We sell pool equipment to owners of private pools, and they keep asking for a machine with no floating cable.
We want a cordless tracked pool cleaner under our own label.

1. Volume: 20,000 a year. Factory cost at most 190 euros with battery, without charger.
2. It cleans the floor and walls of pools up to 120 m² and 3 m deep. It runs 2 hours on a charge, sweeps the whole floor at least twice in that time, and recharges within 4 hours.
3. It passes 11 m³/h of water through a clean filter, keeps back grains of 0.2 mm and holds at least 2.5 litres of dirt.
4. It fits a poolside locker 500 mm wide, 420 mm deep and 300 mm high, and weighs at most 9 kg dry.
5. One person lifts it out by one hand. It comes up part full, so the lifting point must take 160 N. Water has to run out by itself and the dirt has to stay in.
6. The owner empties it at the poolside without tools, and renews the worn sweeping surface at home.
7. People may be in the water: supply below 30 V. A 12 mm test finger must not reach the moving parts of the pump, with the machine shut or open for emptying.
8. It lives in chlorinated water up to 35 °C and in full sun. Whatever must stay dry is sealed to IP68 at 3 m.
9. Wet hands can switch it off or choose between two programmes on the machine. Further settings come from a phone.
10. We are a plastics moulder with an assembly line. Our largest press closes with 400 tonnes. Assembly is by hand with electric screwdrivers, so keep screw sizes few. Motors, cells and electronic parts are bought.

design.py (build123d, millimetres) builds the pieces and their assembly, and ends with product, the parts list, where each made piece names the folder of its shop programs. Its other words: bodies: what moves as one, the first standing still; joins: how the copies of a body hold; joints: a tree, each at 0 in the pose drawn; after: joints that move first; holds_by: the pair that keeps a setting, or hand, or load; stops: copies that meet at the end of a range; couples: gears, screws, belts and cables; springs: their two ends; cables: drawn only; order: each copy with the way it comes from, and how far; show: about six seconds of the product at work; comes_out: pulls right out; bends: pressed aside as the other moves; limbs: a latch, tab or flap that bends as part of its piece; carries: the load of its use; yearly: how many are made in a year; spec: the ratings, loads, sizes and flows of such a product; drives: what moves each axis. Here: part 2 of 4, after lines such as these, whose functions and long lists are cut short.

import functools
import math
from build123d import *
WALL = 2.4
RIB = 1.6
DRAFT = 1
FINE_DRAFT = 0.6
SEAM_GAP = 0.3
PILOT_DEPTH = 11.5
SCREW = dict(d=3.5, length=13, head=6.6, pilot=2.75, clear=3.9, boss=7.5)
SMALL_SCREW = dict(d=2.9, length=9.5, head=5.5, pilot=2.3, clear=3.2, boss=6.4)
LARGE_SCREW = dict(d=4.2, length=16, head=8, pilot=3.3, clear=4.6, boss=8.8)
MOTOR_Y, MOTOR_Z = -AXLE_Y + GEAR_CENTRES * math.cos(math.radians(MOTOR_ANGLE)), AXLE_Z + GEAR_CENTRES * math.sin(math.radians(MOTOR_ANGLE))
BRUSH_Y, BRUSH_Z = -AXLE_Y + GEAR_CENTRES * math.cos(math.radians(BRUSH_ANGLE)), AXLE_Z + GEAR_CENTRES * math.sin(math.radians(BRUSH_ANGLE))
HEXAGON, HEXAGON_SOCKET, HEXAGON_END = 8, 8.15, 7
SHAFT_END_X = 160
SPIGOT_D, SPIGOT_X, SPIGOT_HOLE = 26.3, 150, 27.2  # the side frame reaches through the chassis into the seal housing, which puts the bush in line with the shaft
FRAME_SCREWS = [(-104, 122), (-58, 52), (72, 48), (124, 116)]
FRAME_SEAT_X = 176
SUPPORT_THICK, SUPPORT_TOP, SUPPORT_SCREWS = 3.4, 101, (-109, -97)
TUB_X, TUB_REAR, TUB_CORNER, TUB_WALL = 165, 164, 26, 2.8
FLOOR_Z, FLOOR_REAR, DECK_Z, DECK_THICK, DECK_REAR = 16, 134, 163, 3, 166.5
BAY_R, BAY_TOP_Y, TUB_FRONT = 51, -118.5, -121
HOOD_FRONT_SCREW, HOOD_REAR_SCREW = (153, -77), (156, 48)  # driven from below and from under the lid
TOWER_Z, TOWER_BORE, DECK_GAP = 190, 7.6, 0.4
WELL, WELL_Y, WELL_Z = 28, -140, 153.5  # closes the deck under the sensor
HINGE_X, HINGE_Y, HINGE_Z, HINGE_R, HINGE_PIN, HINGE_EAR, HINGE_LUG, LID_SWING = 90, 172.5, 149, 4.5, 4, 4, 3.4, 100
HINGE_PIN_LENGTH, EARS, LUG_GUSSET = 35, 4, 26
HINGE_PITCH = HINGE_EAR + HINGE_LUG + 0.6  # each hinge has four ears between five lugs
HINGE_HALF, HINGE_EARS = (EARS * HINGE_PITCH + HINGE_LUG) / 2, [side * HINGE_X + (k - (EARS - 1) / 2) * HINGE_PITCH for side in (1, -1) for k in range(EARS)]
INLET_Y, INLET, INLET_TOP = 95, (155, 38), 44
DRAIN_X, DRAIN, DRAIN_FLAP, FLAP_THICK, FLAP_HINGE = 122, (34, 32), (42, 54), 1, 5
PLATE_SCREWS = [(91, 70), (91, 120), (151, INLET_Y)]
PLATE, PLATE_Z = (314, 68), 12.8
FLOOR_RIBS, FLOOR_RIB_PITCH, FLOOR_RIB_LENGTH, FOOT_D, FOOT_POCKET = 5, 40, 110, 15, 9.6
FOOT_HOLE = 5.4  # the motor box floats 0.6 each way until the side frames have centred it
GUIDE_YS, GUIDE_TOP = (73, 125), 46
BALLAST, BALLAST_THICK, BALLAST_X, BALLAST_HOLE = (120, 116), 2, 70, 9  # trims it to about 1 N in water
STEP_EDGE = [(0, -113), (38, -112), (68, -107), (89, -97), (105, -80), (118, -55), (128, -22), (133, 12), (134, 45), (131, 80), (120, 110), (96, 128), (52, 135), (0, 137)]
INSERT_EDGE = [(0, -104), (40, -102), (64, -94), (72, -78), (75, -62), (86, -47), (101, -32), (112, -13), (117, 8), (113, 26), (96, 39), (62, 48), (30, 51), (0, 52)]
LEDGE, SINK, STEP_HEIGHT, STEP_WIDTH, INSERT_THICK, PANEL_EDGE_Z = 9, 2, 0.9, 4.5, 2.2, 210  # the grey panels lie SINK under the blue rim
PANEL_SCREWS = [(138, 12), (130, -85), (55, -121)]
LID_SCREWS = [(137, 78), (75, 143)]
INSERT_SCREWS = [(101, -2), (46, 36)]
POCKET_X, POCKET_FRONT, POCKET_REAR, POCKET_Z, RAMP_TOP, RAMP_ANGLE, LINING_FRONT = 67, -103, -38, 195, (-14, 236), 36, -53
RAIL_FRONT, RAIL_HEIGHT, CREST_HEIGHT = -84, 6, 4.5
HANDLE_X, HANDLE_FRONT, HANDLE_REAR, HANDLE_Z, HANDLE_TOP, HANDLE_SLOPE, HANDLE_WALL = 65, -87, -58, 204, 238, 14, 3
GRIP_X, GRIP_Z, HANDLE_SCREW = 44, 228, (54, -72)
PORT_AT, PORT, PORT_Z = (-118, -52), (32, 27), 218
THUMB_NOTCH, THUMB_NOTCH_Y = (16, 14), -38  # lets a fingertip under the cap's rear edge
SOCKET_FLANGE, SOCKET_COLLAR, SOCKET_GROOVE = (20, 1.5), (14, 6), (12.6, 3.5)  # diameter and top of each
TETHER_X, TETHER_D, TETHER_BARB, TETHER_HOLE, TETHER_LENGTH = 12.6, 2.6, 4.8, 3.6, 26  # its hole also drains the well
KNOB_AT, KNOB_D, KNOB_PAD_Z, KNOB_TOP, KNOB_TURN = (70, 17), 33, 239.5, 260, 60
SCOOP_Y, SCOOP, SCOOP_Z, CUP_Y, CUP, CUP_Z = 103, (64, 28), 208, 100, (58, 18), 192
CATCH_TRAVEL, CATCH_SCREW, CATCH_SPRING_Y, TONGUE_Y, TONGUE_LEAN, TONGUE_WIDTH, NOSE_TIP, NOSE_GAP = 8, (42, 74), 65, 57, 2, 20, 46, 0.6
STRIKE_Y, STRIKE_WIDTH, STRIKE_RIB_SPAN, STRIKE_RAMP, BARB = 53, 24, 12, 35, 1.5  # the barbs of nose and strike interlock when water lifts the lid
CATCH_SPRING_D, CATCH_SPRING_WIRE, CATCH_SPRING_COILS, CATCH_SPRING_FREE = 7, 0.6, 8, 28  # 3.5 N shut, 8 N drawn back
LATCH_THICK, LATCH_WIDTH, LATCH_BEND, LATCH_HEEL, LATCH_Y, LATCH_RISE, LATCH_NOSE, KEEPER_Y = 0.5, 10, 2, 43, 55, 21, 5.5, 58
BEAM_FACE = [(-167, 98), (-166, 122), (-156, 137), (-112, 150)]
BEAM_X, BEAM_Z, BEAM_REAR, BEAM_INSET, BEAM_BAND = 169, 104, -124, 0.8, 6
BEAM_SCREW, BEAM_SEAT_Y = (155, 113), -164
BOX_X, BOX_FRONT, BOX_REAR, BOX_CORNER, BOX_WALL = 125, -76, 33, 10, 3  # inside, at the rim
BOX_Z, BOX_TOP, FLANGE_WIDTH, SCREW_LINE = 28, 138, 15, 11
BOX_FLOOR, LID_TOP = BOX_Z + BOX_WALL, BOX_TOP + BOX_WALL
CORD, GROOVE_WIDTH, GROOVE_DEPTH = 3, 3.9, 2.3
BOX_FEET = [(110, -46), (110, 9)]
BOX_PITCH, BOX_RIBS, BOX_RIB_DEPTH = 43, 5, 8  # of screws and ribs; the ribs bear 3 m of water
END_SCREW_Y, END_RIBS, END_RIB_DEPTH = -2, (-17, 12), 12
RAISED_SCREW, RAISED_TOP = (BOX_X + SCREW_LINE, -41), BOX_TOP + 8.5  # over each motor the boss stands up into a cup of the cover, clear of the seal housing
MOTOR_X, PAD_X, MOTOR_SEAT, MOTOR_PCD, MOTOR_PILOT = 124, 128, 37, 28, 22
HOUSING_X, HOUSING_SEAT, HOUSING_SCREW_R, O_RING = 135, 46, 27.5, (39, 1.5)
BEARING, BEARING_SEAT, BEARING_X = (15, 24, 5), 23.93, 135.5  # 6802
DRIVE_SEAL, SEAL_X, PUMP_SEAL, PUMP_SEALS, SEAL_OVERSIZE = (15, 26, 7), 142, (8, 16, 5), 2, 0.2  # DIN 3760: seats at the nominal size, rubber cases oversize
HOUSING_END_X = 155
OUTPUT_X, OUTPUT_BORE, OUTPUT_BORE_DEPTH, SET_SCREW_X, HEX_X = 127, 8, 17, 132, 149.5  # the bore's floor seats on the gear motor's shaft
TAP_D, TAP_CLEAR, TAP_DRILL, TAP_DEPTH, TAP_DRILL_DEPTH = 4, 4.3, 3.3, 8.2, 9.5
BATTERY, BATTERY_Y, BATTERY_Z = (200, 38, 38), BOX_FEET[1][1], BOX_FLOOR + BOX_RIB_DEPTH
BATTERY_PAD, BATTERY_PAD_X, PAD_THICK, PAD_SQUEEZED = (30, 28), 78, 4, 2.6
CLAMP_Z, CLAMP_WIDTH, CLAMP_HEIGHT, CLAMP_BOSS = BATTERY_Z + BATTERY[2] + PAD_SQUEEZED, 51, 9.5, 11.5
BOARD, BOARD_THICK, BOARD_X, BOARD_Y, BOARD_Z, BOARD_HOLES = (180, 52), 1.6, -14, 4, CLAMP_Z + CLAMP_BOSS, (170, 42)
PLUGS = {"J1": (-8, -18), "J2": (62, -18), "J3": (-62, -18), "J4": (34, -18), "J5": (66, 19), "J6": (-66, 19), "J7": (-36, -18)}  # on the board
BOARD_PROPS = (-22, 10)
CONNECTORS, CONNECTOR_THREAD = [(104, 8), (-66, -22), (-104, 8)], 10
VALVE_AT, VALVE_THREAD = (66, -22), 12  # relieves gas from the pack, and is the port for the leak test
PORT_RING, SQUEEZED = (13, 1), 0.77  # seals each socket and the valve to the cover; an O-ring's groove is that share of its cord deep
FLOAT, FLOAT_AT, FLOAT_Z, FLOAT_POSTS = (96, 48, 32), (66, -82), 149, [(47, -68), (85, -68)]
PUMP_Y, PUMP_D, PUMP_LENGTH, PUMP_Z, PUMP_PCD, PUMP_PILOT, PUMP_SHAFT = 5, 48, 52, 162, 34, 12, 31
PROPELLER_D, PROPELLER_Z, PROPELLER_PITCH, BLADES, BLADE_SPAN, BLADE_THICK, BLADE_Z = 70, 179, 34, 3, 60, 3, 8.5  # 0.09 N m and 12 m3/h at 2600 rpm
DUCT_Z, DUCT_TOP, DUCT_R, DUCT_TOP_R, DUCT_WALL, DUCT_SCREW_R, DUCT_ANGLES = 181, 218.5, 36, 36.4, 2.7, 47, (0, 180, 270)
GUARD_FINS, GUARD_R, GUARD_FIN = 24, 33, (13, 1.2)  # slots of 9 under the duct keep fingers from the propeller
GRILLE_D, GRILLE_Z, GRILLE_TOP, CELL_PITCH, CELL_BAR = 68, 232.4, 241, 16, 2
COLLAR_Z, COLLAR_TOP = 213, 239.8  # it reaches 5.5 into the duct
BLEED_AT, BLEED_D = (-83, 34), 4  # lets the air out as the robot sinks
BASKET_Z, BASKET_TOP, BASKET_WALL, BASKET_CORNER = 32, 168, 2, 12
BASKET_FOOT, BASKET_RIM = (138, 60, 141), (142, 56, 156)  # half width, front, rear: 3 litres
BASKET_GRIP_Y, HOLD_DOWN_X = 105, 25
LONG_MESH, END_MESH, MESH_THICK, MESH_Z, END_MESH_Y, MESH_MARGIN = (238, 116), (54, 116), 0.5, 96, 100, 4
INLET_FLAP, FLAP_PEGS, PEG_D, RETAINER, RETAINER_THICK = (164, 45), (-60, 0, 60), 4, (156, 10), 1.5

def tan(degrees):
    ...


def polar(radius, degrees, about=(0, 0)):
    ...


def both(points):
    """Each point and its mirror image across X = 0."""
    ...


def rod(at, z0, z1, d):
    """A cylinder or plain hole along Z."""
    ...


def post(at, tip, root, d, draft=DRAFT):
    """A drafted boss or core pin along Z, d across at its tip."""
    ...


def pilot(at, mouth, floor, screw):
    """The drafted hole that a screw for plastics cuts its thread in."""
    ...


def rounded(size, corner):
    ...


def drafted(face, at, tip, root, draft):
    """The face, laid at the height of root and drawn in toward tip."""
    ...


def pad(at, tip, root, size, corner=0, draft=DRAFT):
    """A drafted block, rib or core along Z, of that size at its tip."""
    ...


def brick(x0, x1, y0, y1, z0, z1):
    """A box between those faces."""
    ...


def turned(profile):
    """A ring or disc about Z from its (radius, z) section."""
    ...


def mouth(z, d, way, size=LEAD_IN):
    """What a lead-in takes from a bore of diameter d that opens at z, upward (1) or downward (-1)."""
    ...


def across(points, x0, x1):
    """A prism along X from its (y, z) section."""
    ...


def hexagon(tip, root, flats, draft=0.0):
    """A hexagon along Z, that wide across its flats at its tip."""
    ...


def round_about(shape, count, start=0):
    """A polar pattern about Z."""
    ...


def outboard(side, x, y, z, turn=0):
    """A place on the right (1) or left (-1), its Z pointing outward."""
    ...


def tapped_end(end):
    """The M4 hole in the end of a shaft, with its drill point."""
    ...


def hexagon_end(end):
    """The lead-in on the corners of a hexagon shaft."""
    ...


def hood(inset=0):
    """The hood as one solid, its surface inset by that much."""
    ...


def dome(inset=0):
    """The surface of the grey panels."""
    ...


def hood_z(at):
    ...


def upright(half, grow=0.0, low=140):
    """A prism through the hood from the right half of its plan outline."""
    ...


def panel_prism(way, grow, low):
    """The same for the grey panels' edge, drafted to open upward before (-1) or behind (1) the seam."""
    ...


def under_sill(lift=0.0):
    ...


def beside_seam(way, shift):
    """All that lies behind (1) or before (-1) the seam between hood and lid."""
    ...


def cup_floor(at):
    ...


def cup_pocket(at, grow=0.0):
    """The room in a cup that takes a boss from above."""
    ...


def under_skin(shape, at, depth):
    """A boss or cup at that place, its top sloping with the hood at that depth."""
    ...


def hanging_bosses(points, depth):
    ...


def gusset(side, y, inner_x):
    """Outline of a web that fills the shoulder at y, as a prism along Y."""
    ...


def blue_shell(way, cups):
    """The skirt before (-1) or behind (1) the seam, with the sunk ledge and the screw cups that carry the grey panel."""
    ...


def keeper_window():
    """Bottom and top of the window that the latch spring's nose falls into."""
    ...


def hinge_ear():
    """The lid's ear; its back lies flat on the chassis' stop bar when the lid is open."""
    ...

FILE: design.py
@functools.cache
def make_rear_shell():
    latch_x, keeper = HOOD_REAR_SCREW[0], pad((0, KEEPER_Y + 1), DECK_Z, 245, (360, 1.8), 0, FINE_DRAFT)
    with BuildPart() as shell:
        add(blue_shell(1, both(LID_SCREWS)))
        # the latches' keepers, which are also the lid's feet, and the hinge's ears
        add([*(keeper & gusset(side, KEEPER_Y + 1, latch_x - 9) for side in (1, -1)), *(Pos(x, 0, 0) * hinge_ear() for x in HINGE_EARS)])
        add([brick(side * (latch_x - 5.5), side * (latch_x + 5.5), KEEPER_Y - 2, KEEPER_Y + 4, *keeper_window()) for side in (1, -1)], mode=Mode.SUBTRACT)
    return shell.part


@functools.cache
def recess(grow):
    """The hand's room under the handle, with its ramp and the two shelves; grow moves its walls into the plastic."""
    middle, size = (0, (POCKET_FRONT + POCKET_REAR) / 2), (2 * (POCKET_X + grow) - 2.4, POCKET_REAR - POCKET_FRONT + 2 * grow - 1.6)
    with BuildPart() as room:
        add(pad((0, middle[1] + 30), POCKET_Z - grow, 262, (size[0], size[1] + 60), 12 + grow, 2))
        top = (RAMP_TOP[0], RAMP_TOP[1] - grow / math.cos(math.radians(RAMP_ANGLE)))
        wall = POCKET_REAR + grow
        knee = top[1] - (top[0] - wall) * tan(RAMP_ANGLE)
        add(across([(wall - 1.2, knee - 36), (wall, knee), (top[0] + 30, top[1] + 30 * tan(RAMP_ANGLE)), (60, 265), (60, knee - 36)], -90, 90), mode=Mode.SUBTRACT)
        add([pad((side * (GRIP_X + 22), HANDLE_SCREW[1]), HANDLE_Z - grow, 185, (40 - 2 * grow, HANDLE_REAR - HANDLE_FRONT - 2 * grow), 4 - grow, 2) for side in (1, -1)], mode=Mode.SUBTRACT)
    return room.part


def oval(at, tip, root, grow, draft=DRAFT):
    ring = lambda z, more: Wire([Edge.make_ellipse(PORT[0] / 2 + more, PORT[1] / 2 + more, Plane((*at, z)))])
    return Solid.make_loft([ring(tip, grow), ring(root, grow + abs(root - tip) * tan(draft))], ruled=True)


def panel_hollows(grow):
    notch = pad((PORT_AT[0], THUMB_NOTCH_Y), PORT_Z + 4 - grow, 245, [s + 2 * grow for s in THUMB_NOTCH], 5 + grow, 5)
    return [recess(grow), oval(PORT_AT, PORT_Z - grow, 245, grow - 0.3), notch, *(cup_pocket(at, grow) for at in both(INSERT_SCREWS))]


def panel_skin(way):
    """The grey dome as a solid; the field round the insert rises in two steps."""
    with BuildPart() as skin:
        add(panel_prism(way, -SEAM_GAP, 168))
        add(dome(-STEP_HEIGHT), mode=Mode.INTERSECT)
        add(brick(-200, 200, -200, 200, 160, 280).cut(upright(STEP_EDGE) - upright(INSERT_EDGE, SEAM_GAP)).cut(dome()), mode=Mode.SUBTRACT)
        add((upright(STEP_EDGE, 1) - upright(STEP_EDGE, -STEP_WIDTH)) - dome(-STEP_HEIGHT / 2), mode=Mode.SUBTRACT)
    return skin.part


@functools.cache
def make_top_panel():
    bosses, cups = both(PANEL_SCREWS), both(INSERT_SCREWS)
    with BuildPart() as panel:
        add(panel_skin(-1) - (beside_seam(1, -SEAM_GAP) - upright(INSERT_EDGE, -0.6)))
        add(dome(WALL).cut(*panel_hollows(WALL)), mode=Mode.SUBTRACT)
        add([*hanging_bosses(bosses, SINK + WALL / 2), under_skin(oval(PORT_AT, 245, PORT_Z + 1, 1.2), PORT_AT, SINK - 1.4)])  # and the bezel round the charging cap
        add(panel_hollows(0), mode=Mode.SUBTRACT)
        holes = [pilot(at, cup_floor(at), hood_z(at) - 3.8, SCREW) for at in bosses]
        holes += [rod(at, cup_floor(at) - 5, cup_floor(at) + 1, SCREW["clear"]) for at in cups]
        holes += [rod(at, HANDLE_Z - 5, HANDLE_Z + 1, LARGE_SCREW["clear"]) for at in both([HANDLE_SCREW])]
        holes += [rod((0, PUMP_Y), 210, 250, GRILLE_D + 9.6), rod(KNOB_AT, 226, 250, KNOB_D + 6), rod(BLEED_AT, 226, 250, BLEED_D + 1), rod(PORT_AT, PORT_Z - 5, PORT_Z + 1, 16.2)]  # for the socket's M16 thread
        holes.append(rod((PORT_AT[0] + TETHER_X, PORT_AT[1]), PORT_Z - 5, PORT_Z + 1, TETHER_HOLE))
        add(holes, mode=Mode.SUBTRACT)
    return panel.part


def scoop(grow):
    """The window over the catch's finger cup."""
    return pad((0, SCOOP_Y), SCOOP_Z, 245, [s + 2 * grow for s in SCOOP], 8 + grow)


CATCH_TOP, SCOOP_FRONT, NOSE_Z = SCOOP_Z - 0.2, SCOOP_Y - SCOOP[1] / 2 - WALL, DUCT_Z - 2 * BARB - NOSE_GAP
CATCH_Z, CATCH_SPRING_Z, CATCH_SPRING_LENGTH = CATCH_TOP - WALL, CATCH_TOP + CATCH_SPRING_D / 2, SCOOP_FRONT - CATCH_SPRING_Y - 0.1


@functools.cache
def make_lid_panel():
    bosses, guides = both(LID_SCREWS), both([CATCH_SCREW])
    with BuildPart() as panel:
        add(panel_skin(1) & (beside_seam(1, SEAM_GAP) - upright(INSERT_EDGE, 0.8)))
        add(dome(WALL) - scoop(WALL), mode=Mode.SUBTRACT)
        add(scoop(0), mode=Mode.SUBTRACT)
        add(hanging_bosses(bosses, SINK + WALL / 2))
        # posts that guide the catch, and a rib that keeps its spring in
        add([under_skin(post(at, CATCH_Z - 0.2, 240, SCREW["boss"]), at, SINK + WALL / 2) for at in guides])
        add(pad((0, SCOOP_FRONT - 6), CATCH_SPRING_Z + CATCH_SPRING_D / 2 + 0.3, 235, (1.2, 14), 0, FINE_DRAFT) & dome(WALL / 2))
        add([*(pilot(at, cup_floor(at), hood_z(at) - 3.8, SCREW) for at in bosses), *(pilot(at, CATCH_Z - 0.2, hood_z(at) - 3.8, SCREW) for at in guides)], mode=Mode.SUBTRACT)
    return panel.part


def finger_cup(grow):
    return pad((0, CUP_Y), CUP_Z - grow, CATCH_TOP, [s + 2 * grow for s in CUP], 5 + grow)


def tongue_line(inset=0):
    """The upper face of the catch as (y, z), from its nose to its plate; inset moves it into the plastic."""
    return [(NOSE_TIP, NOSE_Z - inset), (TONGUE_Y - TONGUE_LEAN + inset, NOSE_Z - inset), (TONGUE_Y + inset, CATCH_TOP - inset), (SCOOP_FRONT, CATCH_TOP - inset)]


@functools.cache
def make_lid_catch():
    """Closing the lid pushes its nose back against the spring"""
    rear, slot, rib_x = SCOOP_Y + SCOOP[1] / 2 + WALL, SCREW["boss"] + 0.5, CATCH_SPRING_D / 2 + 0.4 + RIB / 2
    with BuildPart() as catch:
        with BuildSketch(Plane.XY.offset(CATCH_Z)):
            with Locations((0, (TONGUE_Y + WALL + rear) / 2)):
                RectangleRounded(2 * CATCH_SCREW[0] + 16, rear - TONGUE_Y - WALL, 6)
            with Locations(*both([(CATCH_SCREW[0], CATCH_SCREW[1] - CATCH_TRAVEL / 2)])):  # the slots' ends are its stops
                SlotOverall(SCREW["boss"] + 0.1 + CATCH_TRAVEL, slot, rotation=90, mode=Mode.SUBTRACT)
        extrude(amount=WALL)
        add([finger_cup(WALL), across([*tongue_line(), *tongue_line(WALL)[:0:-1], (NOSE_TIP + 1.2, NOSE_Z - WALL), (NOSE_TIP, NOSE_Z - 1.2)], -TONGUE_WIDTH / 2, TONGUE_WIDTH / 2)])
        add(finger_cup(0), mode=Mode.SUBTRACT)
        add(pad((0, NOSE_TIP + BARB / 2 + 0.1), NOSE_Z + BARB, NOSE_Z, (TONGUE_WIDTH - 0.2, BARB)))
        add(pad((0, CATCH_SPRING_Y - RIB / 2), CATCH_TOP + CATCH_SPRING_D, CATCH_TOP, (2 * rib_x, RIB)))  # the spring's seat
        cup_front = CUP_Y - CUP[1] / 2 - 1
        keel = across([*tongue_line(WALL / 2)[1:3], (cup_front, CATCH_Z + WALL / 2), (cup_front, CUP_Z - 1), (TONGUE_Y + 14, CUP_Z - 1)], -10, 10)
        for side in (1, -1):  # ribs under the tongue, the walls of the spring's channel, and fins that keep the basket within 0.3 of its seat against the flow
            add(keel & pad((side * rib_x, CATCH_SPRING_Y), NOSE_Z - WALL, CATCH_TOP, (1.2, 70), 0, FINE_DRAFT))
            add(pad((side * rib_x, CATCH_SPRING_Y + 4), CATCH_TOP + CATCH_SPRING_D, CATCH_TOP, (RIB, 16)))
            add(pad((side * HOLD_DOWN_X, CUP_Y), BASKET_TOP + BASKET_WALL + 0.3, CUP_Z - WALL, (RIB, 9), 0, FINE_DRAFT))
    return catch.part


def make_catch_spring():
    return ring(CATCH_SPRING_D - 2 * CATCH_SPRING_WIRE, CATCH_SPRING_D, CATCH_SPRING_LENGTH)


GRILLE_CLIPS, GRILLE_CLIP_WIDTH = 3, 9


@functools.cache
def make_top_insert():
    bosses, bore, back = both(INSERT_SCREWS), GRILLE_D / 2 + 0.3, -0.15
    rails = [pad((side * (POCKET_X + 2.4), (RAIL_FRONT + RAMP_TOP[0]) / 2), 250, 210, (1.8, RAMP_TOP[0] - RAIL_FRONT - 3), 0.8) for side in (1, -1)]
    with BuildPart() as insert:
        add(upright(INSERT_EDGE, low=190))
        add([brick(-POCKET_X - 0.8, POCKET_X + 0.8, -120, LINING_FRONT, 180, 280), brick(-90, 90, -120, RAIL_FRONT, 180, 280)], mode=Mode.SUBTRACT)
        add(dome(back - INSERT_THICK), mode=Mode.INTERSECT)
        add([*(rail & dome(-RAIL_HEIGHT) for rail in rails), pad((0, RAMP_TOP[0] - 0.5), 250, 228, (2 * POCKET_X + 5, 3), 0, 3) & dome(-CREST_HEIGHT)])  # the ramp ends in a crest between the rails
        add(dome(back) - recess(-0.2), mode=Mode.SUBTRACT)
        add(recess(-0.2 - INSERT_THICK), mode=Mode.SUBTRACT)
        add(hanging_bosses(bosses, SINK - 1.2))
        # collar of the grille, and the switch's flat seat
        add([Pos(0, PUMP_Y) * turned([(0, COLLAR_Z), (DUCT_TOP_R - 0.9, COLLAR_Z), (DUCT_TOP_R - 0.35, COLLAR_Z + 1), (DUCT_TOP_R - 0.28, DUCT_TOP + 1), (bore + 2.5, DUCT_TOP + 2), (bore + 2.7, GRILLE_Z), (bore + 2.4, COLLAR_TOP), (0, COLLAR_TOP)]), rod(KNOB_AT, KNOB_PAD_Z - 3, KNOB_PAD_Z, KNOB_D + 4)])
        ledge = turned([(bore - 2.3, GRILLE_Z - 2), (bore + 1, GRILLE_Z - 2), (bore + 1, GRILLE_Z), (bore - 2.3, GRILLE_Z)])
        ledge = ledge.cut(*round_about(brick(20, 40, -GRILLE_CLIP_WIDTH / 2 - 0.3, GRILLE_CLIP_WIDTH / 2 + 0.3, 200, 250), GRILLE_CLIPS, 90))
        add(Pos(0, PUMP_Y) * turned([(0, COLLAR_Z), (bore + 0.2, COLLAR_Z), (bore, GRILLE_Z - 1), (bore + 0.2, 250), (0, 250)]), mode=Mode.SUBTRACT)
        add([Pos(0, PUMP_Y) * part for part in ledge.solids()])
        add([*(pilot(at, cup_floor(at), hood_z(at) - 1, SCREW) for at in bosses), rod(KNOB_AT, 230, 250, 10.2), rod((KNOB_AT[0] + 10.5, KNOB_AT[1]), 230, 250, 3.1), rod(BLEED_AT, 226, 250, BLEED_D)], mode=Mode.SUBTRACT)
    return insert.part


def leaning(sketch):
    """A prism through the handle from its (x, z) section, rising to the rear."""
    start = Plane((0, HANDLE_SCREW[1] - 30, -30 * tan(HANDLE_SLOPE)), x_dir=(1, 0, 0), z_dir=(0, -1, 0))
    return Solid.extrude(start * sketch.face(), (0, 60, 60 * tan(HANDLE_SLOPE)))


@functools.cache
def handle_body(inset):
    top, end = HANDLE_TOP - inset, HANDLE_X - inset
    with BuildSketch() as arch:
        with BuildLine():
            Spline((-end, top - 15), (7 - end, top - 6), (20 - end, top - 2), (0, top), (end - 20, top - 2), (end - 7, top - 6), (end, top - 15))
            Polyline((end, top - 15), (end + 0.6, 190), (-end - 0.6, 190), (-end, top - 15))
        make_face()
    with BuildPart() as bar:
        add(leaning(arch.sketch))
        add(across([(HANDLE_FRONT + inset, HANDLE_Z - inset), (HANDLE_REAR - inset, HANDLE_Z - inset), (HANDLE_REAR - inset - 2.5, 250), (HANDLE_FRONT + inset + 7, 250)], -80, 80), mode=Mode.INTERSECT)
        if not inset:
            fillet(bar.edges().filter_by(GeomType.LINE, reverse=True).filter_by(lambda e: e.length > HANDLE_X), 2.5)
    return bar.part


def grip_opening():
    with BuildSketch() as opening:
        with Locations((0, GRIP_Z)):
            Trapezoid(2 * GRIP_X + 3, 36, 88, align=(Align.CENTER, Align.MAX))
        fillet(opening.vertices().group_by(Axis.Y)[-1], 7)
    return leaning(opening.sketch)


@functools.cache
def make_handle():
    screws = both([HANDLE_SCREW])
    with BuildPart() as handle:
        add(handle_body(0))
        add(handle_body(HANDLE_WALL), mode=Mode.SUBTRACT)
        inside = [*(post(at, HANDLE_Z, 245, LARGE_SCREW["boss"]) for at in screws), *(pad(at, HANDLE_Z, 245, (RIB, 30), 0, FINE_DRAFT) for at in screws), *(pad((x, HANDLE_SCREW[1]), GRIP_Z + 3, 245, (RIB, 30)) for x in (-28, 0, 28))]
        add([shape & handle_body(1.5) for shape in inside])
        add([grip_opening(), *(pilot(at, HANDLE_Z, GRIP_Z + 1, LARGE_SCREW) for at in screws)], mode=Mode.SUBTRACT)
    return handle.part


@functools.cache
def make_grille():
    """Z = 0 is its seat in the collar."""
    r, high, catch = GRILLE_D / 2, GRILLE_TOP - GRILLE_Z, COLLAR_Z - GRILLE_Z
    cells = [(CELL_PITCH * (i + j / 2), CELL_PITCH * j * math.sqrt(3) / 2) for i in range(-3, 4) for j in range(-2, 3)]
    with BuildSketch() as openings:
        with Locations(*[c for c in cells if math.hypot(*c) < r - 1]):
            RegularPolygon((CELL_PITCH - CELL_BAR) / 2, 6, major_radius=False, rotation=30)
        Circle(r - 2.4, mode=Mode.INTERSECT)
    with BuildPart() as grille:
        add(turned([(r - 2, 0), (r, 0), (r - 0.15, high - 1.2), (r - 1.2, high), (0, high), (0, high - 3), (r - 2.15, high - 3)]))
        extrude(Plane.XY.offset(high) * openings.sketch, -3, mode=Mode.SUBTRACT)
        # thin bars under the cells keep fingers from the propeller
        add([brick(-r, r, y - 0.6, y + 0.6, high - 4.5, high - 2) & rod((0, 0), 0, high, GRILLE_D - 2) for y in (k * CELL_PITCH * math.sqrt(3) / 2 for k in (-1, 0, 1))])
        arm = turned([(r - 1.8, 0.5), (r - 1.5, catch - 2.5), (r - 0.2, catch - 2.5), (r + 1, catch - 0.9), (r + 1, catch - 0.4), (r + 0.2, catch + 0.15), (r - 0.02, 0.5)])  # a screwdriver prises it out with about 25 N, to clear the propeller
        add(round_about(arm & pad((30, 0), catch - 3, 1, (20, GRILLE_CLIP_WIDTH - 0.5)), GRILLE_CLIPS, 90))
    return grille.part


KNOB_Z, KNOB_HUB, CRUSH, SWITCH_SHAFT, SWITCH_FLAT, SWITCH_TIP, SWITCH_DEPTH = KNOB_PAD_Z + 0.5, 7, 0.2, 6, 4.5, KNOB_TOP - 3.5, 28


@functools.cache
def make_knob():
    r, high, dome, socket = KNOB_D / 2, KNOB_TOP - KNOB_Z, 16, SWITCH_TIP - KNOB_Z - KNOB_HUB
    with BuildPart() as knob:
        with BuildSketch(Plane.XZ) as section:
            Polygon((0, 0), (r, 0), (r - 1.2, dome + 1.5), (0, dome + 2.5), align=None)
            fillet(section.vertices().sort_by(Axis.Y)[-2], 4)
        revolve(axis=Axis.Z)
        add(pad((-4.5, 0), high, 0, (KNOB_D - 5, 4), 1.5))  # pointer fin
        add(turned([(0, 0), (r - 2.2, 0), (r - 3.2, dome - 3), (r - 5.5, dome - 0.5), (0, dome + 0.3)]), mode=Mode.SUBTRACT)
        add(post((0, 0), KNOB_HUB, dome + 1, SWITCH_SHAFT + 4))
        add(post((0, 0), KNOB_HUB + socket, KNOB_HUB, SWITCH_SHAFT + 0.1, FINE_DRAFT), mode=Mode.SUBTRACT)  # takes the switch's 6 mm shaft with its flat
        with BuildSketch(Plane.XY.offset(KNOB_HUB + 0.5)):  # only these straight ribs grip: two bear on the flat, and two opposite are crushed
            with Locations(*[(SWITCH_FLAT - SWITCH_SHAFT / 2, way * 1.7) for way in (1, -1)]):
                Rectangle(2, 1, align=(Align.MIN, Align.CENTER))
            with PolarLocations(SWITCH_SHAFT / 2 - CRUSH, 2, 130, 200):
                Polygon((0, -0.1), (1, -0.6), (1, 0.6), (0, 0.1), align=None)
        extrude(amount=socket)
    return knob.part


def port_top(depth):
    """The place at that depth below the charging cap's top, which slopes with the hood; the cap's origin is the floor of its well."""
    return Plane((0, 0, hood_z(PORT_AT) - PORT_Z + 3 - depth), x_dir=(1, 0, 0), z_dir=(0, -0.29, 1)).location


@functools.cache
def make_charging_cap():
    """A lid on a skirt whose bead snaps into the socket's groove; a barbed tether keeps it with the robot."""
    bore, bead, foot, tail = SOCKET_COLLAR[0] / 2 - 0.2, SOCKET_GROOVE[0] / 2, SOCKET_FLANGE[1], -TETHER_LENGTH
    skirt = turned([(bead + 0.6, foot), (bore + 2.2, foot), (bore + 2.4, 25), (bore, 25), (bore, SOCKET_GROOVE[1] - 0.1), (bead, SOCKET_GROOVE[1] - 0.1), (bead, foot + 0.8)])
    tether = turned([(0, tail - 4), (0.8, tail - 4), (TETHER_BARB / 2, tail - 0.5), (TETHER_BARB / 2, tail), (TETHER_D / 2, tail), (TETHER_D / 2, 25), (0, 25)])
    with BuildPart() as cap:
        add(oval((0, 0), 0, 30, -0.5))
        add(port_top(0) * brick(-30, 30, -30, 30, 0, 30), mode=Mode.SUBTRACT)
        fillet(cap.faces().sort_by(Axis.Z)[-1].edges(), 1.2)
        add([port_top(1.2) * Solid.make_sphere(50, Plane((0, 0, 50))), port_top(3.2) * brick(-30, 30, -30, 30, -30, 0)], mode=Mode.SUBTRACT)  # thumb dish, and the lid's underside
        add([shape - port_top(2.5) * brick(-30, 30, -30, 30, 0, 30) for shape in (skirt, Pos(TETHER_X, 0) * tether)])
    return cap.part


def latch_line():
    """The latch spring's middle line as (y, z), from the heel of its foot."""
    y, z = LATCH_Y - LATCH_HEEL, LATCH_THICK / 2
    return [(0, z), (y, z), (y, LATCH_RISE), (y + LATCH_NOSE, LATCH_RISE + LATCH_NOSE), (y + 1.5, LATCH_RISE + 2 * LATCH_NOSE - 1.5)]


@functools.cache
def make_latch_spring():
    with BuildPart() as spring:
        with BuildSketch(Plane.YZ):
            with BuildLine():
                FilletPolyline(*latch_line(), radius=LATCH_BEND + LATCH_THICK / 2)
            trace(line_width=LATCH_THICK)
        extrude(amount=LATCH_WIDTH / 2, both=True)
        with Locations((0, HOOD_REAR_SCREW[1] - LATCH_HEEL, LATCH_THICK)):
            Hole(SCREW["clear"] / 2, 2 * LATCH_THICK)
    return spring.part


@functools.cache
def beam_body(inset):
    """The band under the nose, and the rounded beam that it stands on."""
    with BuildPart() as beam:
        with BuildSketch(Plane.YZ):
            with BuildLine():
                face = [polar(inset, -math.degrees(math.atan2(z - 100, -100 - y)), (y, z)) for y, z in BEAM_FACE]
                FilletPolyline(*face, radius=10 - inset)
                Polyline(face[-1], (-100, face[-1][1]), (-100, face[0][1]), face[0])
            make_face()
        extrude(amount=BEAM_X + 10, both=True)
        add(hood(BEAM_INSET + inset) & brick(-190, 190, -190, -104, 100, 175))
        seats = [Solid.make_cone(4.2 + inset, 4.6 + inset, 8, Plane((x, BEAM_SEAT_Y + inset, z), z_dir=(0, -1, 0))) for x, z in both([BEAM_SCREW])]
        add(seats, mode=Mode.SUBTRACT)
    return beam.part


@functools.cache
def make_front_beam():
    with BuildPart() as beam:
        add(under_sill(-0.6) & brick(-BEAM_X, BEAM_X, -190, BEAM_REAR, BEAM_Z, 180))
        add(beam_body(0), mode=Mode.INTERSECT)
        add(beam_body(WALL), mode=Mode.SUBTRACT)
        add(brick(-190, 190, -190, BEAM_REAR, 140, 180).cut(under_sill(-BEAM_BAND), beam_body(0.5)), mode=Mode.SUBTRACT)  # the band along the blue shell's edge
        add([Solid.make_cylinder(SCREW["clear"] / 2, 8, Plane((x, BEAM_SEAT_Y - 2, z), z_dir=(0, 1, 0))) for x, z in both([BEAM_SCREW])], mode=Mode.SUBTRACT)
    return beam.part


# ======== Chassis, mostly

def tub_body(inset):
    """The chassis as a solid, with the brush's bay in front and two channels for the hood's screws in each side."""
    bay, low = BAY_R + inset, FLOOR_Z + inset
    arc = [polar(bay, a, (BRUSH_Y, BRUSH_Z)) for a in (math.degrees(math.acos((BAY_TOP_Y + inset - BRUSH_Y) / bay)), 40, 3)]
    with BuildPart() as tub:
        with BuildSketch(Plane.YZ) as side:
            with BuildLine():
                ThreePointArc(*arc)
                Polyline(arc[2], (arc[2][0] + 1.7, low), (FLOOR_REAR - 0.4 * inset, low), (FLOOR_REAR + 50 - 0.4 * inset, low + 52), (FLOOR_REAR + 50, 175), (TUB_FRONT + inset, 175), arc[0])
            make_face()
            fillet(side.vertices().filter_by(lambda v: v.Y < low + 1), 9 - inset)
        extrude(amount=TUB_X + 5, both=True)
        narrow = (DECK_Z - 10) * tan(FINE_DRAFT)
        add(pad((0, TUB_REAR - 180), 10, 180, (2 * (TUB_X - narrow - inset), 2 * (180 - narrow - inset)), TUB_CORNER - inset, FINE_DRAFT), mode=Mode.INTERSECT)
        channels = [pad((side * (x + 9), y), DECK_Z - DECK_THICK + 8 * inset, 5, (32 + 2 * inset, 15 + 2 * inset), 5 + inset, FINE_DRAFT) for x, y in (HOOD_FRONT_SCREW, HOOD_REAR_SCREW) for side in (1, -1)]
        add(channels, mode=Mode.SUBTRACT)
    return tub.part


def hinge_lugs():
    """The closed lugs of one hinge, joined by the bar that stops the open lid, each on a gusset down the rear wall."""
    low, deck, back = HINGE_Z - HINGE_R, DECK_Z - DECK_THICK, HINGE_Y + HINGE_R
    gusset = across([(TUB_REAR - 2, low - 3), (back + 3, low - 3), (TUB_REAR - 2, low - 3 - LUG_GUSSET)], -HINGE_LUG, HINGE_LUG) & pad((0, HINGE_Y), low - 3 - LUG_GUSSET, low - 3, (HINGE_LUG - 1, 30))
    with BuildPart() as lugs:
        with BuildSketch(*(Plane.YZ.offset(k * HINGE_PITCH - HINGE_HALF) for k in range(EARS + 1))):
            Polygon((TUB_REAR - 1.5, low - 3), (back, low - 3), (back, HINGE_Z), (HINGE_Y, HINGE_Z + HINGE_R), (DECK_REAR, HINGE_Z + HINGE_R), (DECK_REAR, deck), (TUB_REAR - 1.5, deck), align=None)
            with Locations((HINGE_Y, HINGE_Z)):
                Circle(HINGE_R)
                Circle(HINGE_PIN / 2 + 0.15, mode=Mode.SUBTRACT)
        extrude(amount=HINGE_LUG)
        add(brick(-HINGE_HALF, HINGE_HALF, back, back + 3, low - 3, low))
        with GridLocations(HINGE_PITCH, 0, EARS + 1, 1):
            add(gusset)
    return lugs.part


def support_pocket(grow):
    return pad((0, sum(SUPPORT_SCREWS) / 2), SUPPORT_TOP + grow, 60, (SCREW["boss"] + 0.4 + 2 * grow, SUPPORT_SCREWS[1] - SUPPORT_SCREWS[0] + SCREW["boss"] + 0.4 + 2 * grow), 3 + grow)


def sensor_well(grow):
    return pad((0, WELL_Y), WELL_Z - grow, DECK_Z + 1, (WELL + 2 * grow, 52))


BALLAST_Y, BALLAST_Z, FLOOR_TOP = (BOX_FEET[0][1] + BOX_FEET[1][1]) / 2, BOX_Z - BALLAST_THICK, FLOOR_Z + TUB_WALL
THROAT = (INLET[0] + 6, INLET[1] + 6)

@functools.cache
def make_chassis():
    deck = DECK_Z - DECK_THICK
    with BuildPart() as chassis:
        add(brick(-200, 200, -200, DECK_REAR, deck, DECK_Z))
        add(pad((0, WELL_Y), WELL_Z - WALL, deck, (WELL + 2 * WALL, 44)))
        add(hood(WALL + DECK_GAP), mode=Mode.INTERSECT)
        add(tub_body(0) & brick(-200, 200, -200, 200, 0, DECK_Z))
        add(tub_body(TUB_WALL) - support_pocket(TUB_WALL), mode=Mode.SUBTRACT)
        add([support_pocket(0), sensor_well(0)], mode=Mode.SUBTRACT)
        with Locations(*[(0, y, SUPPORT_TOP + TUB_WALL) for y in SUPPORT_SCREWS]):
            Hole(SCREW["clear"] / 2, TUB_WALL + 1)
        with GridLocations(FLOOR_RIB_PITCH, 0, FLOOR_RIBS, 1):  # ribs under the motor box
            add(pad((0, BALLAST_Y), BALLAST_Z, FLOOR_TOP, (RIB, FLOOR_RIB_LENGTH)))
        with Locations(*both(BOX_FEET)):  # its hollow feet, whose necks locate the ballast
            add([post((0, 0), BALLAST_Z, FLOOR_TOP, FOOT_D), post((0, 0), BOX_Z - 0.5, BALLAST_Z, BALLAST_HOLE - 0.6, 4)])
            add([post((0, 0), BALLAST_Z - TUB_WALL, FLOOR_Z, FOOT_POCKET), rod((0, 0), FLOOR_Z + 1, BOX_Z, FOOT_HOLE)], mode=Mode.SUBTRACT)
        # seat and guides of the basket
        add(pad((0, INLET_Y), BASKET_Z, FLOOR_TOP, (THROAT[0] + 5, THROAT[1] + 5), 6))
        with Locations(*both([(BASKET_FOOT[0] + 7, y) for y in GUIDE_YS])):
            add(pad((0, 0), GUIDE_TOP, FLOOR_TOP, (12, RIB)))
        with Locations(*both(PLATE_SCREWS)):  # bosses of the bottom plate
            add(post((0, 0), BASKET_Z, FLOOR_TOP, SCREW["boss"]))
            add(pilot((0, 0), FLOOR_Z, BASKET_Z - 2, SCREW), mode=Mode.SUBTRACT)
        add(pad((0, INLET_Y), BASKET_Z, FLOOR_Z, THROAT, 4), mode=Mode.SUBTRACT)
        with Locations(*both([(DRAIN_X, INLET_Y + 5)])), GridLocations((DRAIN[0] + 3) / 3, 0, 3, 1):  # drain slots
            add(pad((0, 0), FLOOR_TOP, FLOOR_Z, ((DRAIN[0] - 6) / 3, DRAIN[1]), 2), mode=Mode.SUBTRACT)
        with Locations(*both([HOOD_REAR_SCREW])):
            add(post((0, 0), deck - 9, deck, SCREW["boss"]))
            add(pilot((0, 0), DECK_Z, deck - 9, SCREW), mode=Mode.SUBTRACT)
        with Locations(*both([HOOD_FRONT_SCREW])):  # hollow towers that carry the hood
            add(post((0, 0), TOWER_Z, DECK_Z, TOWER_BORE + 2 * WALL))
            add([post((0, 0), TOWER_Z - WALL, deck, TOWER_BORE), rod((0, 0), deck + 1, TOWER_Z, SCREW["clear"])], mode=Mode.SUBTRACT)
        with Locations(*[outboard(side, 0, y, z) for y, z in FRAME_SCREWS for side in (1, -1)]):  # bosses of the side frames
            add(post((0, 0), FRAME_SEAT_X, TUB_X - 2, SCREW["boss"]))
            add(pilot((0, 0), FRAME_SEAT_X, TUB_X - 1, SCREW), mode=Mode.SUBTRACT)
        with Locations(*[outboard(side, TUB_X - TUB_WALL, MOTOR_Y, MOTOR_Z) for side in (1, -1)]):  # the side frames' spigots fill these holes
            Cylinder(SPIGOT_HOLE / 2, 3 * TUB_WALL, mode=Mode.SUBTRACT)
        with GridLocations(2 * HINGE_X, 0, 2, 1):
            add(hinge_lugs())
    return chassis.part


def drain_pegs():
    return [(way * 12, FLAP_HINGE - DRAIN_FLAP[1] / 2) for way in (1, -1)]


@functools.cache
def make_bottom_plate():
    top = PLATE_Z + WALL
    with BuildPart() as plate:
        with BuildSketch(Plane.XY.offset(PLATE_Z)):
            with Locations((0, INLET_Y)):
                RectangleRounded(*PLATE, 8)
            with Locations(*both([(DRAIN_X, INLET_Y + 6)])):
                RectangleRounded(DRAIN_FLAP[0] + 3, DRAIN_FLAP[1] - 9, 3, mode=Mode.SUBTRACT)
        extrude(amount=WALL)
        add([pad((0, INLET_Y), FLOOR_Z, top, (THROAT[0] + 6, THROAT[1] + 6), 7), *(post(at, FLOOR_Z, top, 9) for at in both(PLATE_SCREWS))])
        add(pad((0, INLET_Y), INLET_TOP, FLOOR_Z, (INLET[0] + 4.4, INLET[1] + 4.4), 4))
        add([rod((side * DRAIN_X + x, INLET_Y + y), top, FLOOR_Z - 0.05, PEG_D) for side in (1, -1) for x, y in drain_pegs()])
        add(pad((0, INLET_Y), INLET_TOP, PLATE_Z, INLET, 2), mode=Mode.SUBTRACT)
        with Locations(*both(PLATE_SCREWS)):
            Hole(SCREW["clear"] / 2)
    return plate.part


@functools.cache
def make_drain_flap():
    with BuildPart() as flap:
        with BuildSketch():
            RectangleRounded(*DRAIN_FLAP, 3)
            with Locations(*drain_pegs()):
                Circle(PEG_D / 2, mode=Mode.SUBTRACT)
        extrude(amount=FLAP_THICK)
    return flap.part


BALLAST_HOLES = [(x - BALLAST_X, y - BALLAST_Y) for x, y in BOX_FEET]


@functools.cache
def make_ballast():
    with BuildPart() as ballast:
        with BuildSketch():
            RectangleRounded(*BALLAST, 5)
            with Locations(*BALLAST_HOLES):
                Circle(BALLAST_HOLE / 2, mode=Mode.SUBTRACT)
        extrude(amount=BALLAST_THICK)
    return ballast.part


# ======== Motor box and pump

BOX_MIDDLE = (0, (BOX_FRONT + BOX_REAR) / 2)


def box_line(grow):
    """The box's inside at the rim, grown outward."""
    return Pos(*BOX_MIDDLE) * rounded((2 * (BOX_X + grow), BOX_REAR - BOX_FRONT + 2 * grow), BOX_CORNER + grow)


def box_screws():
    front, rear, corner = BOX_FRONT + BOX_CORNER, BOX_REAR - BOX_CORNER, BOX_CORNER + SCREW_LINE
    rows = [(BOX_PITCH * k, y) for k in range(-2, 3) for y in (BOX_FRONT - SCREW_LINE, BOX_REAR + SCREW_LINE)]
    return rows + both([polar(corner, -45, (BOX_X - BOX_CORNER, front)), polar(corner, 45, (BOX_X - BOX_CORNER, rear)), (BOX_X + SCREW_LINE, END_SCREW_Y)])


def housing_screws():
    return [polar(HOUSING_SCREW_R, 45 + 90 * k) for k in range(4)]


def motor_screws():
    return [polar(MOTOR_PCD / 2, 45 + 90 * k) for k in range(4)]


def board_screws():
    return [(i * BOARD_HOLES[0] / 2, j * BOARD_HOLES[1] / 2) for i in (1, -1) for j in (1, -1)]


@functools.cache
def make_motor_box():
    groove = BOX_TOP - GROOVE_DEPTH
    with BuildPart() as box:
        add(drafted(box_line(BOX_WALL), (0, 0), BOX_Z, BOX_TOP, FINE_DRAFT))
        # flange, outer wall of the gasket's groove, and the cover's bosses
        extrude(Pos(0, 0, groove) * box_line(FLANGE_WIDTH + 0.5), -BOX_WALL)
        extrude(Pos(0, 0, groove) * (box_line(BOX_WALL + GROOVE_WIDTH + 1.8) - box_line(BOX_WALL + GROOVE_WIDTH)), GROOVE_DEPTH, dir=(0, 0, 1))
        with GridLocations(BOX_PITCH, 0, BOX_RIBS, 1):  # ribs outside the rear wall
            add(pad((0, BOX_REAR + 7), BOX_Z, groove - 1, (1.2, BOX_RIB_DEPTH + 3), 0, FINE_DRAFT))
        with Locations(*both([(BOX_X + 2 + END_RIB_DEPTH / 2, y) for y in END_RIBS])):  # and outside the end walls, which keep the motors' seats square at depth
            add(pad((0, 0), BOX_Z, groove - 1, (END_RIB_DEPTH, 1.2), 0, FINE_DRAFT))
        with Locations(*both([RAISED_SCREW])):
            add(post((0, 0), RAISED_TOP, groove, SCREW["boss"] - 0.4))
            add(pilot((0, 0), RAISED_TOP, RAISED_TOP - PILOT_DEPTH, SCREW), mode=Mode.SUBTRACT)
        with Locations(*box_screws()):
            add(post((0, 0), BOX_TOP - PILOT_DEPTH - 2, BOX_TOP, SCREW["boss"] - 0.4))
            add(pilot((0, 0), BOX_TOP, BOX_TOP - PILOT_DEPTH, SCREW), mode=Mode.SUBTRACT)
        add(drafted(box_line(0), (0, 0), BOX_FLOOR, BOX_TOP, FINE_DRAFT), mode=Mode.SUBTRACT)
        # a flat seat inside for each gear motor, and one outside for its seal housing
        half = MOTOR_SEAT / 2
        with BuildSketch(Plane.XZ.offset(-MOTOR_Y)):
            Polygon((MOTOR_X + 2, MOTOR_Z + half), (MOTOR_X, MOTOR_Z + half), (MOTOR_X, MOTOR_Z - half), (MOTOR_X - 0.6, BOX_FLOOR), (MOTOR_X + 2, BOX_FLOOR), align=None)
            mirror(about=Plane.YZ)
        extrude(amount=half, both=True)
        with Locations(*[outboard(side, 0, MOTOR_Y, MOTOR_Z) for side in (1, -1)]):
            add(rod((0, 0), PAD_X - 2, PAD_X, HOUSING_SEAT))
            with Locations(*housing_screws()):
                add(post((0, 0), HOUSING_X, PAD_X - 2, SMALL_SCREW["boss"]))
                add(pilot((0, 0), HOUSING_X, PAD_X - 0.6, SMALL_SCREW), mode=Mode.SUBTRACT)
            add([rod((0, 0), MOTOR_X - 1, PAD_X, MOTOR_PILOT + 0.1), *(rod(at, MOTOR_X - 1, PAD_X, 3.3) for at in motor_screws())], mode=Mode.SUBTRACT)
        with GridLocations(BOX_PITCH, 0, BOX_RIBS, 1):  # ribs inside the front wall and across the floor, which bed the battery
            add(pad((0, BOX_FRONT + 4), BOX_TOP - 4, BOX_FLOOR, (1.2, BOX_RIB_DEPTH + 1), 0, FINE_DRAFT))
            add(pad(BOX_MIDDLE, BATTERY_Z, BOX_FLOOR, (2, BOX_REAR - BOX_FRONT)))
            add([pad((0, BATTERY_Y + way * (BATTERY[1] / 2 + 3)), BATTERY_Z + 10, BOX_FLOOR, (2, 5)) for way in (1, -1)])
        with GridLocations(BATTERY[0] + 6.8, 0, 2, 1):
            add(pad((0, BATTERY_Y), BATTERY_Z + 24, BOX_FLOOR, (6, RIB + 0.4), 0, FINE_DRAFT))
        # blind bosses for the foot screws, ribbed to the end walls; the rear pair also carries the battery clamp, which struts these walls apart
        add([pad((side * (x + 8.5), y), top, BOX_FLOOR, (14, 1.4), 0, FINE_DRAFT) for (x, y), top in zip(BOX_FEET, (BOX_Z + 14, CLAMP_Z - 1)) for side in (1, -1)])
        for foot, top in zip(BOX_FEET, (BOX_Z + 15, CLAMP_Z)):
            with Locations(*both([foot])):
                add(post((0, 0), top, BOX_FLOOR, LARGE_SCREW["boss"] - 0.4, FINE_DRAFT))
                add(pilot((0, 0), BOX_Z, min(top, CLAMP_Z - PILOT_DEPTH) - BOX_WALL, LARGE_SCREW), mode=Mode.SUBTRACT)
        with Locations(*both(BOX_FEET[1:])):
            add(pilot((0, 0), CLAMP_Z, CLAMP_Z - PILOT_DEPTH, SCREW), mode=Mode.SUBTRACT)
    return box.part


@functools.cache
def make_box_gasket():
    """Round cord, drawn at its free size; Z = 0 is its middle."""
    with BuildPart() as gasket:
        path = box_line(BOX_WALL + GROOVE_WIDTH / 2).outer_wire()
        with BuildSketch(Plane(path @ 0, z_dir=path % 0)):
            Circle(CORD / 2)
        sweep(path=path)
    return gasket.part


def duct_screws():
    return [polar(DUCT_SCREW_R, a, (0, PUMP_Y)) for a in DUCT_ANGLES]


def pump_screws():
    return [polar(PUMP_PCD / 2, 90 + 120 * k, (0, PUMP_Y)) for k in range(3)]


PUMP_SEAL_Z, FLOAT_TOP = PUMP_Z + BOX_WALL + 0.5, FLOAT_Z + FLOAT[2] - 0.5


@functools.cache
def make_box_cover():
    tower, seat = PUMP_Z + BOX_WALL, PUMP_SEAL_Z + PUMP_SEALS * PUMP_SEAL[2] + 1
    with BuildPart() as cover:
        extrude(Pos(0, 0, BOX_TOP) * box_line(FLANGE_WIDTH + 0.5), BOX_WALL)
        extrude(Pos(0, 0, BOX_TOP) * (box_line(-0.3) - box_line(-2)), 2.5, dir=(0, 0, -1))  # locates it in the box
        with Locations(*both([(x, BOX_MIDDLE[1]) for x, _ in FLOAT_POSTS])):  # ribs, which also carry the floats
            add(pad((0, 0), FLOAT_Z, LID_TOP, (RIB + 0.2, BOX_REAR - BOX_FRONT + 10)))
        add(pad((0, duct_screws()[2][1]), FLOAT_Z - 1, LID_TOP, (2 * BOX_X, RIB + 0.2)))
        with Locations((0, PUMP_Y)):  # the water cools the pump motor through its close tower; two seals sit on top, packed with grease between them
            add([post((0, 0), tower, LID_TOP, PUMP_D + 7), post((0, 0), seat, tower, PUMP_SEAL[1] + 5.5)])
            with PolarLocations(GUARD_R, GUARD_FINS, 180 / GUARD_FINS):
                add(pad((0, 0), DUCT_Z - 0.3, LID_TOP, GUARD_FIN, 0, FINE_DRAFT))
            add([post((0, 0), PUMP_Z, BOX_TOP, PUMP_D + 1), rod((0, 0), PUMP_SEAL_Z, seat, PUMP_SEAL[1]), mouth(seat, PUMP_SEAL[1], 1)], mode=Mode.SUBTRACT)
            Hole((PUMP_PILOT + 0.1) / 2)
        with Locations(*[(*at, tower) for at in pump_screws()]):
            Hole(1.6, BOX_WALL)
        for places, top in ((duct_screws(), DUCT_Z), (both(FLOAT_POSTS), FLOAT_TOP)):  # posts, cored from below
            with Locations(*places):
                add(post((0, 0), top, LID_TOP, SCREW["boss"], FINE_DRAFT))
                add([pilot((0, 0), top, top - SCREW["length"], SCREW), post((0, 0), top - SCREW["length"] - 2.5, BOX_TOP, 3, FINE_DRAFT)], mode=Mode.SUBTRACT)
        with Locations(*both([RAISED_SCREW])):
            add(post((0, 0), RAISED_TOP + BOX_WALL, BOX_TOP, SCREW["boss"] + 2 * WALL))
            add(post((0, 0), RAISED_TOP, BOX_TOP, SCREW["boss"]), mode=Mode.SUBTRACT)
        with Locations(*box_screws(), *both([RAISED_SCREW])):
            Hole(SCREW["clear"] / 2)
        with Locations(*CONNECTORS):  # M10 x 0.75 panel threads
            Hole(CONNECTOR_THREAD / 2 + 0.1)
        with Locations(VALVE_AT):
            Hole(VALVE_THREAD / 2 + 0.1)
    return cover.part


@functools.cache
def make_seal_housing():
    """Z = 0 lies on the motor box."""
    plate, shoulder, groove = HOUSING_X - PAD_X, BEARING_X + BEARING[2] - PAD_X, (O_RING[0] + O_RING[1]) / 2
    seal, deep = SEAL_X - PAD_X, SQUEEZED * O_RING[1]
    lip, end, outer = seal + DRIVE_SEAL[2] + 0.2, HOUSING_END_X - PAD_X, DRIVE_SEAL[1] / 2 + 2.6
    with BuildPart() as housing:
        with BuildSketch(Plane.XY.offset(plate)):
            RectangleRounded(48, 48, 4.5)
            with Locations(*housing_screws()):
                Circle(SMALL_SCREW["clear"] / 2, mode=Mode.SUBTRACT)
        extrude(amount=WALL + 0.2)
        add(turned([(0, 0), (groove - 1, 0), (groove - 1, deep), (groove + 1, deep), (groove + 1, 0), (groove + 2.1, 0), (groove + 2.2, plate + 1), (outer + 0.3, plate + 1), (outer, end), (0, end)]))
        add(turned([(0, 0), (groove - 2.1, 0), (groove - 2.2, plate), (BEARING_SEAT / 2 + 0.4, plate), (BEARING_SEAT / 2, plate + 0.5), (BEARING_SEAT / 2, shoulder), (10.6, shoulder),
                    (10.6, seal), (DRIVE_SEAL[1] / 2, seal), (DRIVE_SEAL[1] / 2, lip), (SPIGOT_D / 2 + 0.08, lip + 0.7), (SPIGOT_D / 2 + 0.14, end - 1), (SPIGOT_D / 2 + 1, end), (0, end)]), mode=Mode.SUBTRACT)
    return housing.part


@functools.cache
def make_output_shaft():
    """Z = 0 is the end that takes the motor's shaft."""
    r, shoulder, end, bore = BEARING[0] / 2, HEX_X - OUTPUT_X, SHAFT_END_X - OUTPUT_X, OUTPUT_BORE / 2
    with BuildPart() as shaft:
        add(turned([(0, OUTPUT_BORE_DEPTH), (bore - 0.1, OUTPUT_BORE_DEPTH), (bore - 0.1, OUTPUT_BORE_DEPTH - 0.5), (bore, OUTPUT_BORE_DEPTH - 0.5), (bore, 0.4), (bore + 0.4, 0), (r, 0), (r, shoulder - 1), (r - 0.5, shoulder), (0, shoulder)]))
        add(hexagon(end, shoulder, HEXAGON))
        add([tapped_end(end), hexagon_end(end), Solid.make_cylinder(TAP_D / 2, r, Plane((1, 0, SET_SCREW_X - OUTPUT_X), z_dir=(1, 0, 0)))], mode=Mode.SUBTRACT)
    return shaft.part


@functools.cache
def make_battery_clamp():
    """A tray that also carries the board; both lift out after two screws. The origin lies under its middle."""
    length = 2 * BOX_FEET[1][0] + 14
    with BuildPart() as clamp:
        add(pad((0, 0), CLAMP_HEIGHT, 0, (length, CLAMP_WIDTH), 5))
        add(pad((0, 0), WALL, CLAMP_HEIGHT, (length - 4.4, CLAMP_WIDTH - 4.4), 3), mode=Mode.SUBTRACT)
        with Locations((BOARD_X, 0)), Locations(*board_screws()):
            add(post((0, 0), CLAMP_BOSS, WALL, SMALL_SCREW["boss"]))
            add(pilot((0, 0), CLAMP_BOSS, WALL, SMALL_SCREW), mode=Mode.SUBTRACT)
        add([post((BOARD_X + x, PLUGS["J1"][1]), CLAMP_BOSS, WALL, 3.2) for x in BOARD_PROPS])  # take the push of the plugs
        with Locations(*both([(BOX_FEET[1][0], BATTERY_Y - BOARD_Y)])):
            Hole(SCREW["clear"] / 2)
    return clamp.part


@functools.cache
def make_battery_pad():
    with BuildPart() as cushion:
        with BuildSketch():
            RectangleRounded(*BATTERY_PAD, 3)
        extrude(amount=PAD_THICK)
    return cushion.part


@functools.cache
def make_main_board():
    with BuildPart() as board:
        with BuildSketch():
            Rectangle(*BOARD)
            with Locations(*board_screws()):
                Circle(1.6, mode=Mode.SUBTRACT)
        extrude(amount=BOARD_THICK)
    return board.part


PUMP_TIP, PUMP_FLAT, PUMP_CUT = PUMP_Z + PUMP_SHAFT, 7, 14


def blade(low, high, r0, r1, extra=0, tip=1, edge=1):
    """A left-hand helical blade between those heights over its middle surface; it thins to those shares at its tip and edges."""
    sections = []
    for k in range(7):
        turn, full = (BLADE_SPAN + 2 * extra) * k / 6 - extra, edge + (1 - edge) * math.sin(math.pi * k / 6)
        corners = ((r0, low), (r1, low * tip), (r1, high * tip), (r0, high))
        sections.append(Wire.make_polygon([(*polar(r, -turn), BLADE_Z + PROPELLER_PITCH * turn / 360 + z * full) for r, z in corners]))
    return Solid.make_loft(sections)


@functools.cache
def make_propeller():
    """Turns anticlockwise seen from above, which pumps upward and keeps its screw tight."""
    seat = PUMP_TIP - PROPELLER_Z
    with BuildPart() as propeller:
        with PolarLocations(0, BLADES):
            add(blade(-BLADE_THICK / 2, BLADE_THICK / 2, 6, PROPELLER_D / 2, tip=0.5, edge=0.4))
        add(turned([(0, 0), (7, 0), (6.8, seat + 1), (5.5, seat + 3), (0, seat + 3)]))
        with PolarLocations(0, BLADES):  # under each blade the hub is drafted the other way
            add(post((0, 0), 0, seat + 1, 14.3) & blade(-20, 0, 5.5, 10, 3))
        socket = post((0, 0), seat, 0, PUMP_SEAL[0] + 0.12, FINE_DRAFT) & pad((PUMP_FLAT - PUMP_SEAL[0] / 2 - 5, 0), seat, 0, (10.12, 12), 0, FINE_DRAFT)
        add([socket, mouth(0, PUMP_SEAL[0] + 0.4, -1, 0.5)], mode=Mode.SUBTRACT)
        Hole(TAP_CLEAR / 2)
    return propeller.part


@functools.cache
def make_pump_duct():
    high = DUCT_TOP - DUCT_Z
    with BuildPart() as duct:
        add(turned([(0, 0), (DUCT_R + DUCT_WALL, 0), (DUCT_R + DUCT_WALL - high * tan(FINE_DRAFT), high), (0, high)]))
        for angle in DUCT_ANGLES:
            with BuildSketch(Plane.XY.rotated((0, 0, angle))):
                with Locations((DUCT_SCREW_R - 3.5, 0)):
                    RectangleRounded(17, 11, 2)
                with Locations((DUCT_SCREW_R, 0)):
                    Circle(SCREW["clear"] / 2, mode=Mode.SUBTRACT)
            extrude(amount=WALL)
            gusset = [(DUCT_R, 0), (DUCT_SCREW_R - 4, 0), (DUCT_SCREW_R - 4, WALL), (DUCT_R + 1, 16), (DUCT_R, 16)]
            add(Solid.extrude(Face(Wire.make_polygon([(r, -RIB / 2, z) for r, z in gusset])), (0, RIB, 0)).rotate(Axis.Z, angle))
        # strike of the lid's catch; its two ribs are the ramp that pushes the catch back
        reach = STRIKE_Y - PUMP_Y
        with BuildSketch():
            with Locations((0, reach / 2)):
                RectangleRounded(STRIKE_WIDTH, reach, 2)
        extrude(amount=WALL)
        add(pad((0, reach - BARB / 2 - 0.1), -BARB, 0, (TONGUE_WIDTH, BARB)))
        ramp = across([(DUCT_R - 1, 0), (reach, 0), (reach, WALL), (DUCT_R + 1, STRIKE_RAMP), (DUCT_R - 1, STRIKE_RAMP)], -STRIKE_WIDTH / 2, STRIKE_WIDTH / 2)
        add([ramp & pad((side * STRIKE_RIB_SPAN / 2, DUCT_R), high, 0, (1.2, 40), 0, FINE_DRAFT) for side in (1, -1)])
        add(turned([(0, 0), (DUCT_R + 0.6, 0), (DUCT_R, 0.8), (DUCT_TOP_R, high - 1), (DUCT_TOP_R + 0.9, high), (0, high)]), mode=Mode.SUBTRACT)
    return duct.part


@functools.cache
def make_float():
    with BuildPart() as block:
        add(pad((0, 0), FLOAT[2], 0, FLOAT[:2], 8, 2))
        fillet(block.faces().sort_by(Axis.Z)[-1].edges(), 3)
        with Locations(*[(x - FLOAT_AT[0], y - FLOAT_AT[1]) for x, y in FLOAT_POSTS]):
            add(post((0, 0), FLOAT[2], 0, SCREW["boss"] + 0.3), mode=Mode.SUBTRACT)
    return block.part


# ======== Filter basket

def basket_line(z, inset):
    share = (z - BASKET_Z) / (BASKET_TOP - BASKET_Z)
    half, front, rear = (a + (b - a) * share for a, b in zip(BASKET_FOOT, BASKET_RIM))
    return Pos(0, (front + rear) / 2, z) * rounded((2 * (half - inset), rear - front - 2 * inset), BASKET_CORNER - inset)


def basket_body(inset):
    return Solid.make_loft([basket_line(z, inset).outer_wire() for z in (BASKET_Z + inset, BASKET_TOP + inset)], ruled=True)


def basket_walls():
    """The middle of each mesh panel on the wall's inner face, Z pointing inward: front, rear and the two ends."""
    half, front, rear = (a + (b - a) * (MESH_Z - BASKET_Z) / (BASKET_TOP - BASKET_Z) for a, b in zip(BASKET_FOOT, BASKET_RIM))
    lean = [(b - a) / (BASKET_TOP - BASKET_Z) for a, b in zip(BASKET_FOOT, BASKET_RIM)]
    walls = [Plane((0, front + BASKET_WALL, MESH_Z), x_dir=(-1, 0, 0), z_dir=(0, 1, -lean[1])), Plane((0, rear - BASKET_WALL, MESH_Z), x_dir=(1, 0, 0), z_dir=(0, -1, lean[2]))]
    walls += [Plane((side * (half - BASKET_WALL), END_MESH_Y, MESH_Z), x_dir=(0, -side, 0), z_dir=(-side, 0, lean[0])) for side in (1, -1)]
    return [wall.location for wall in walls]


FLAP_Y = INLET_Y + 1.5
FLAP_PEG_Y = FLAP_Y + FLAP_HINGE - INLET_FLAP[1] / 2
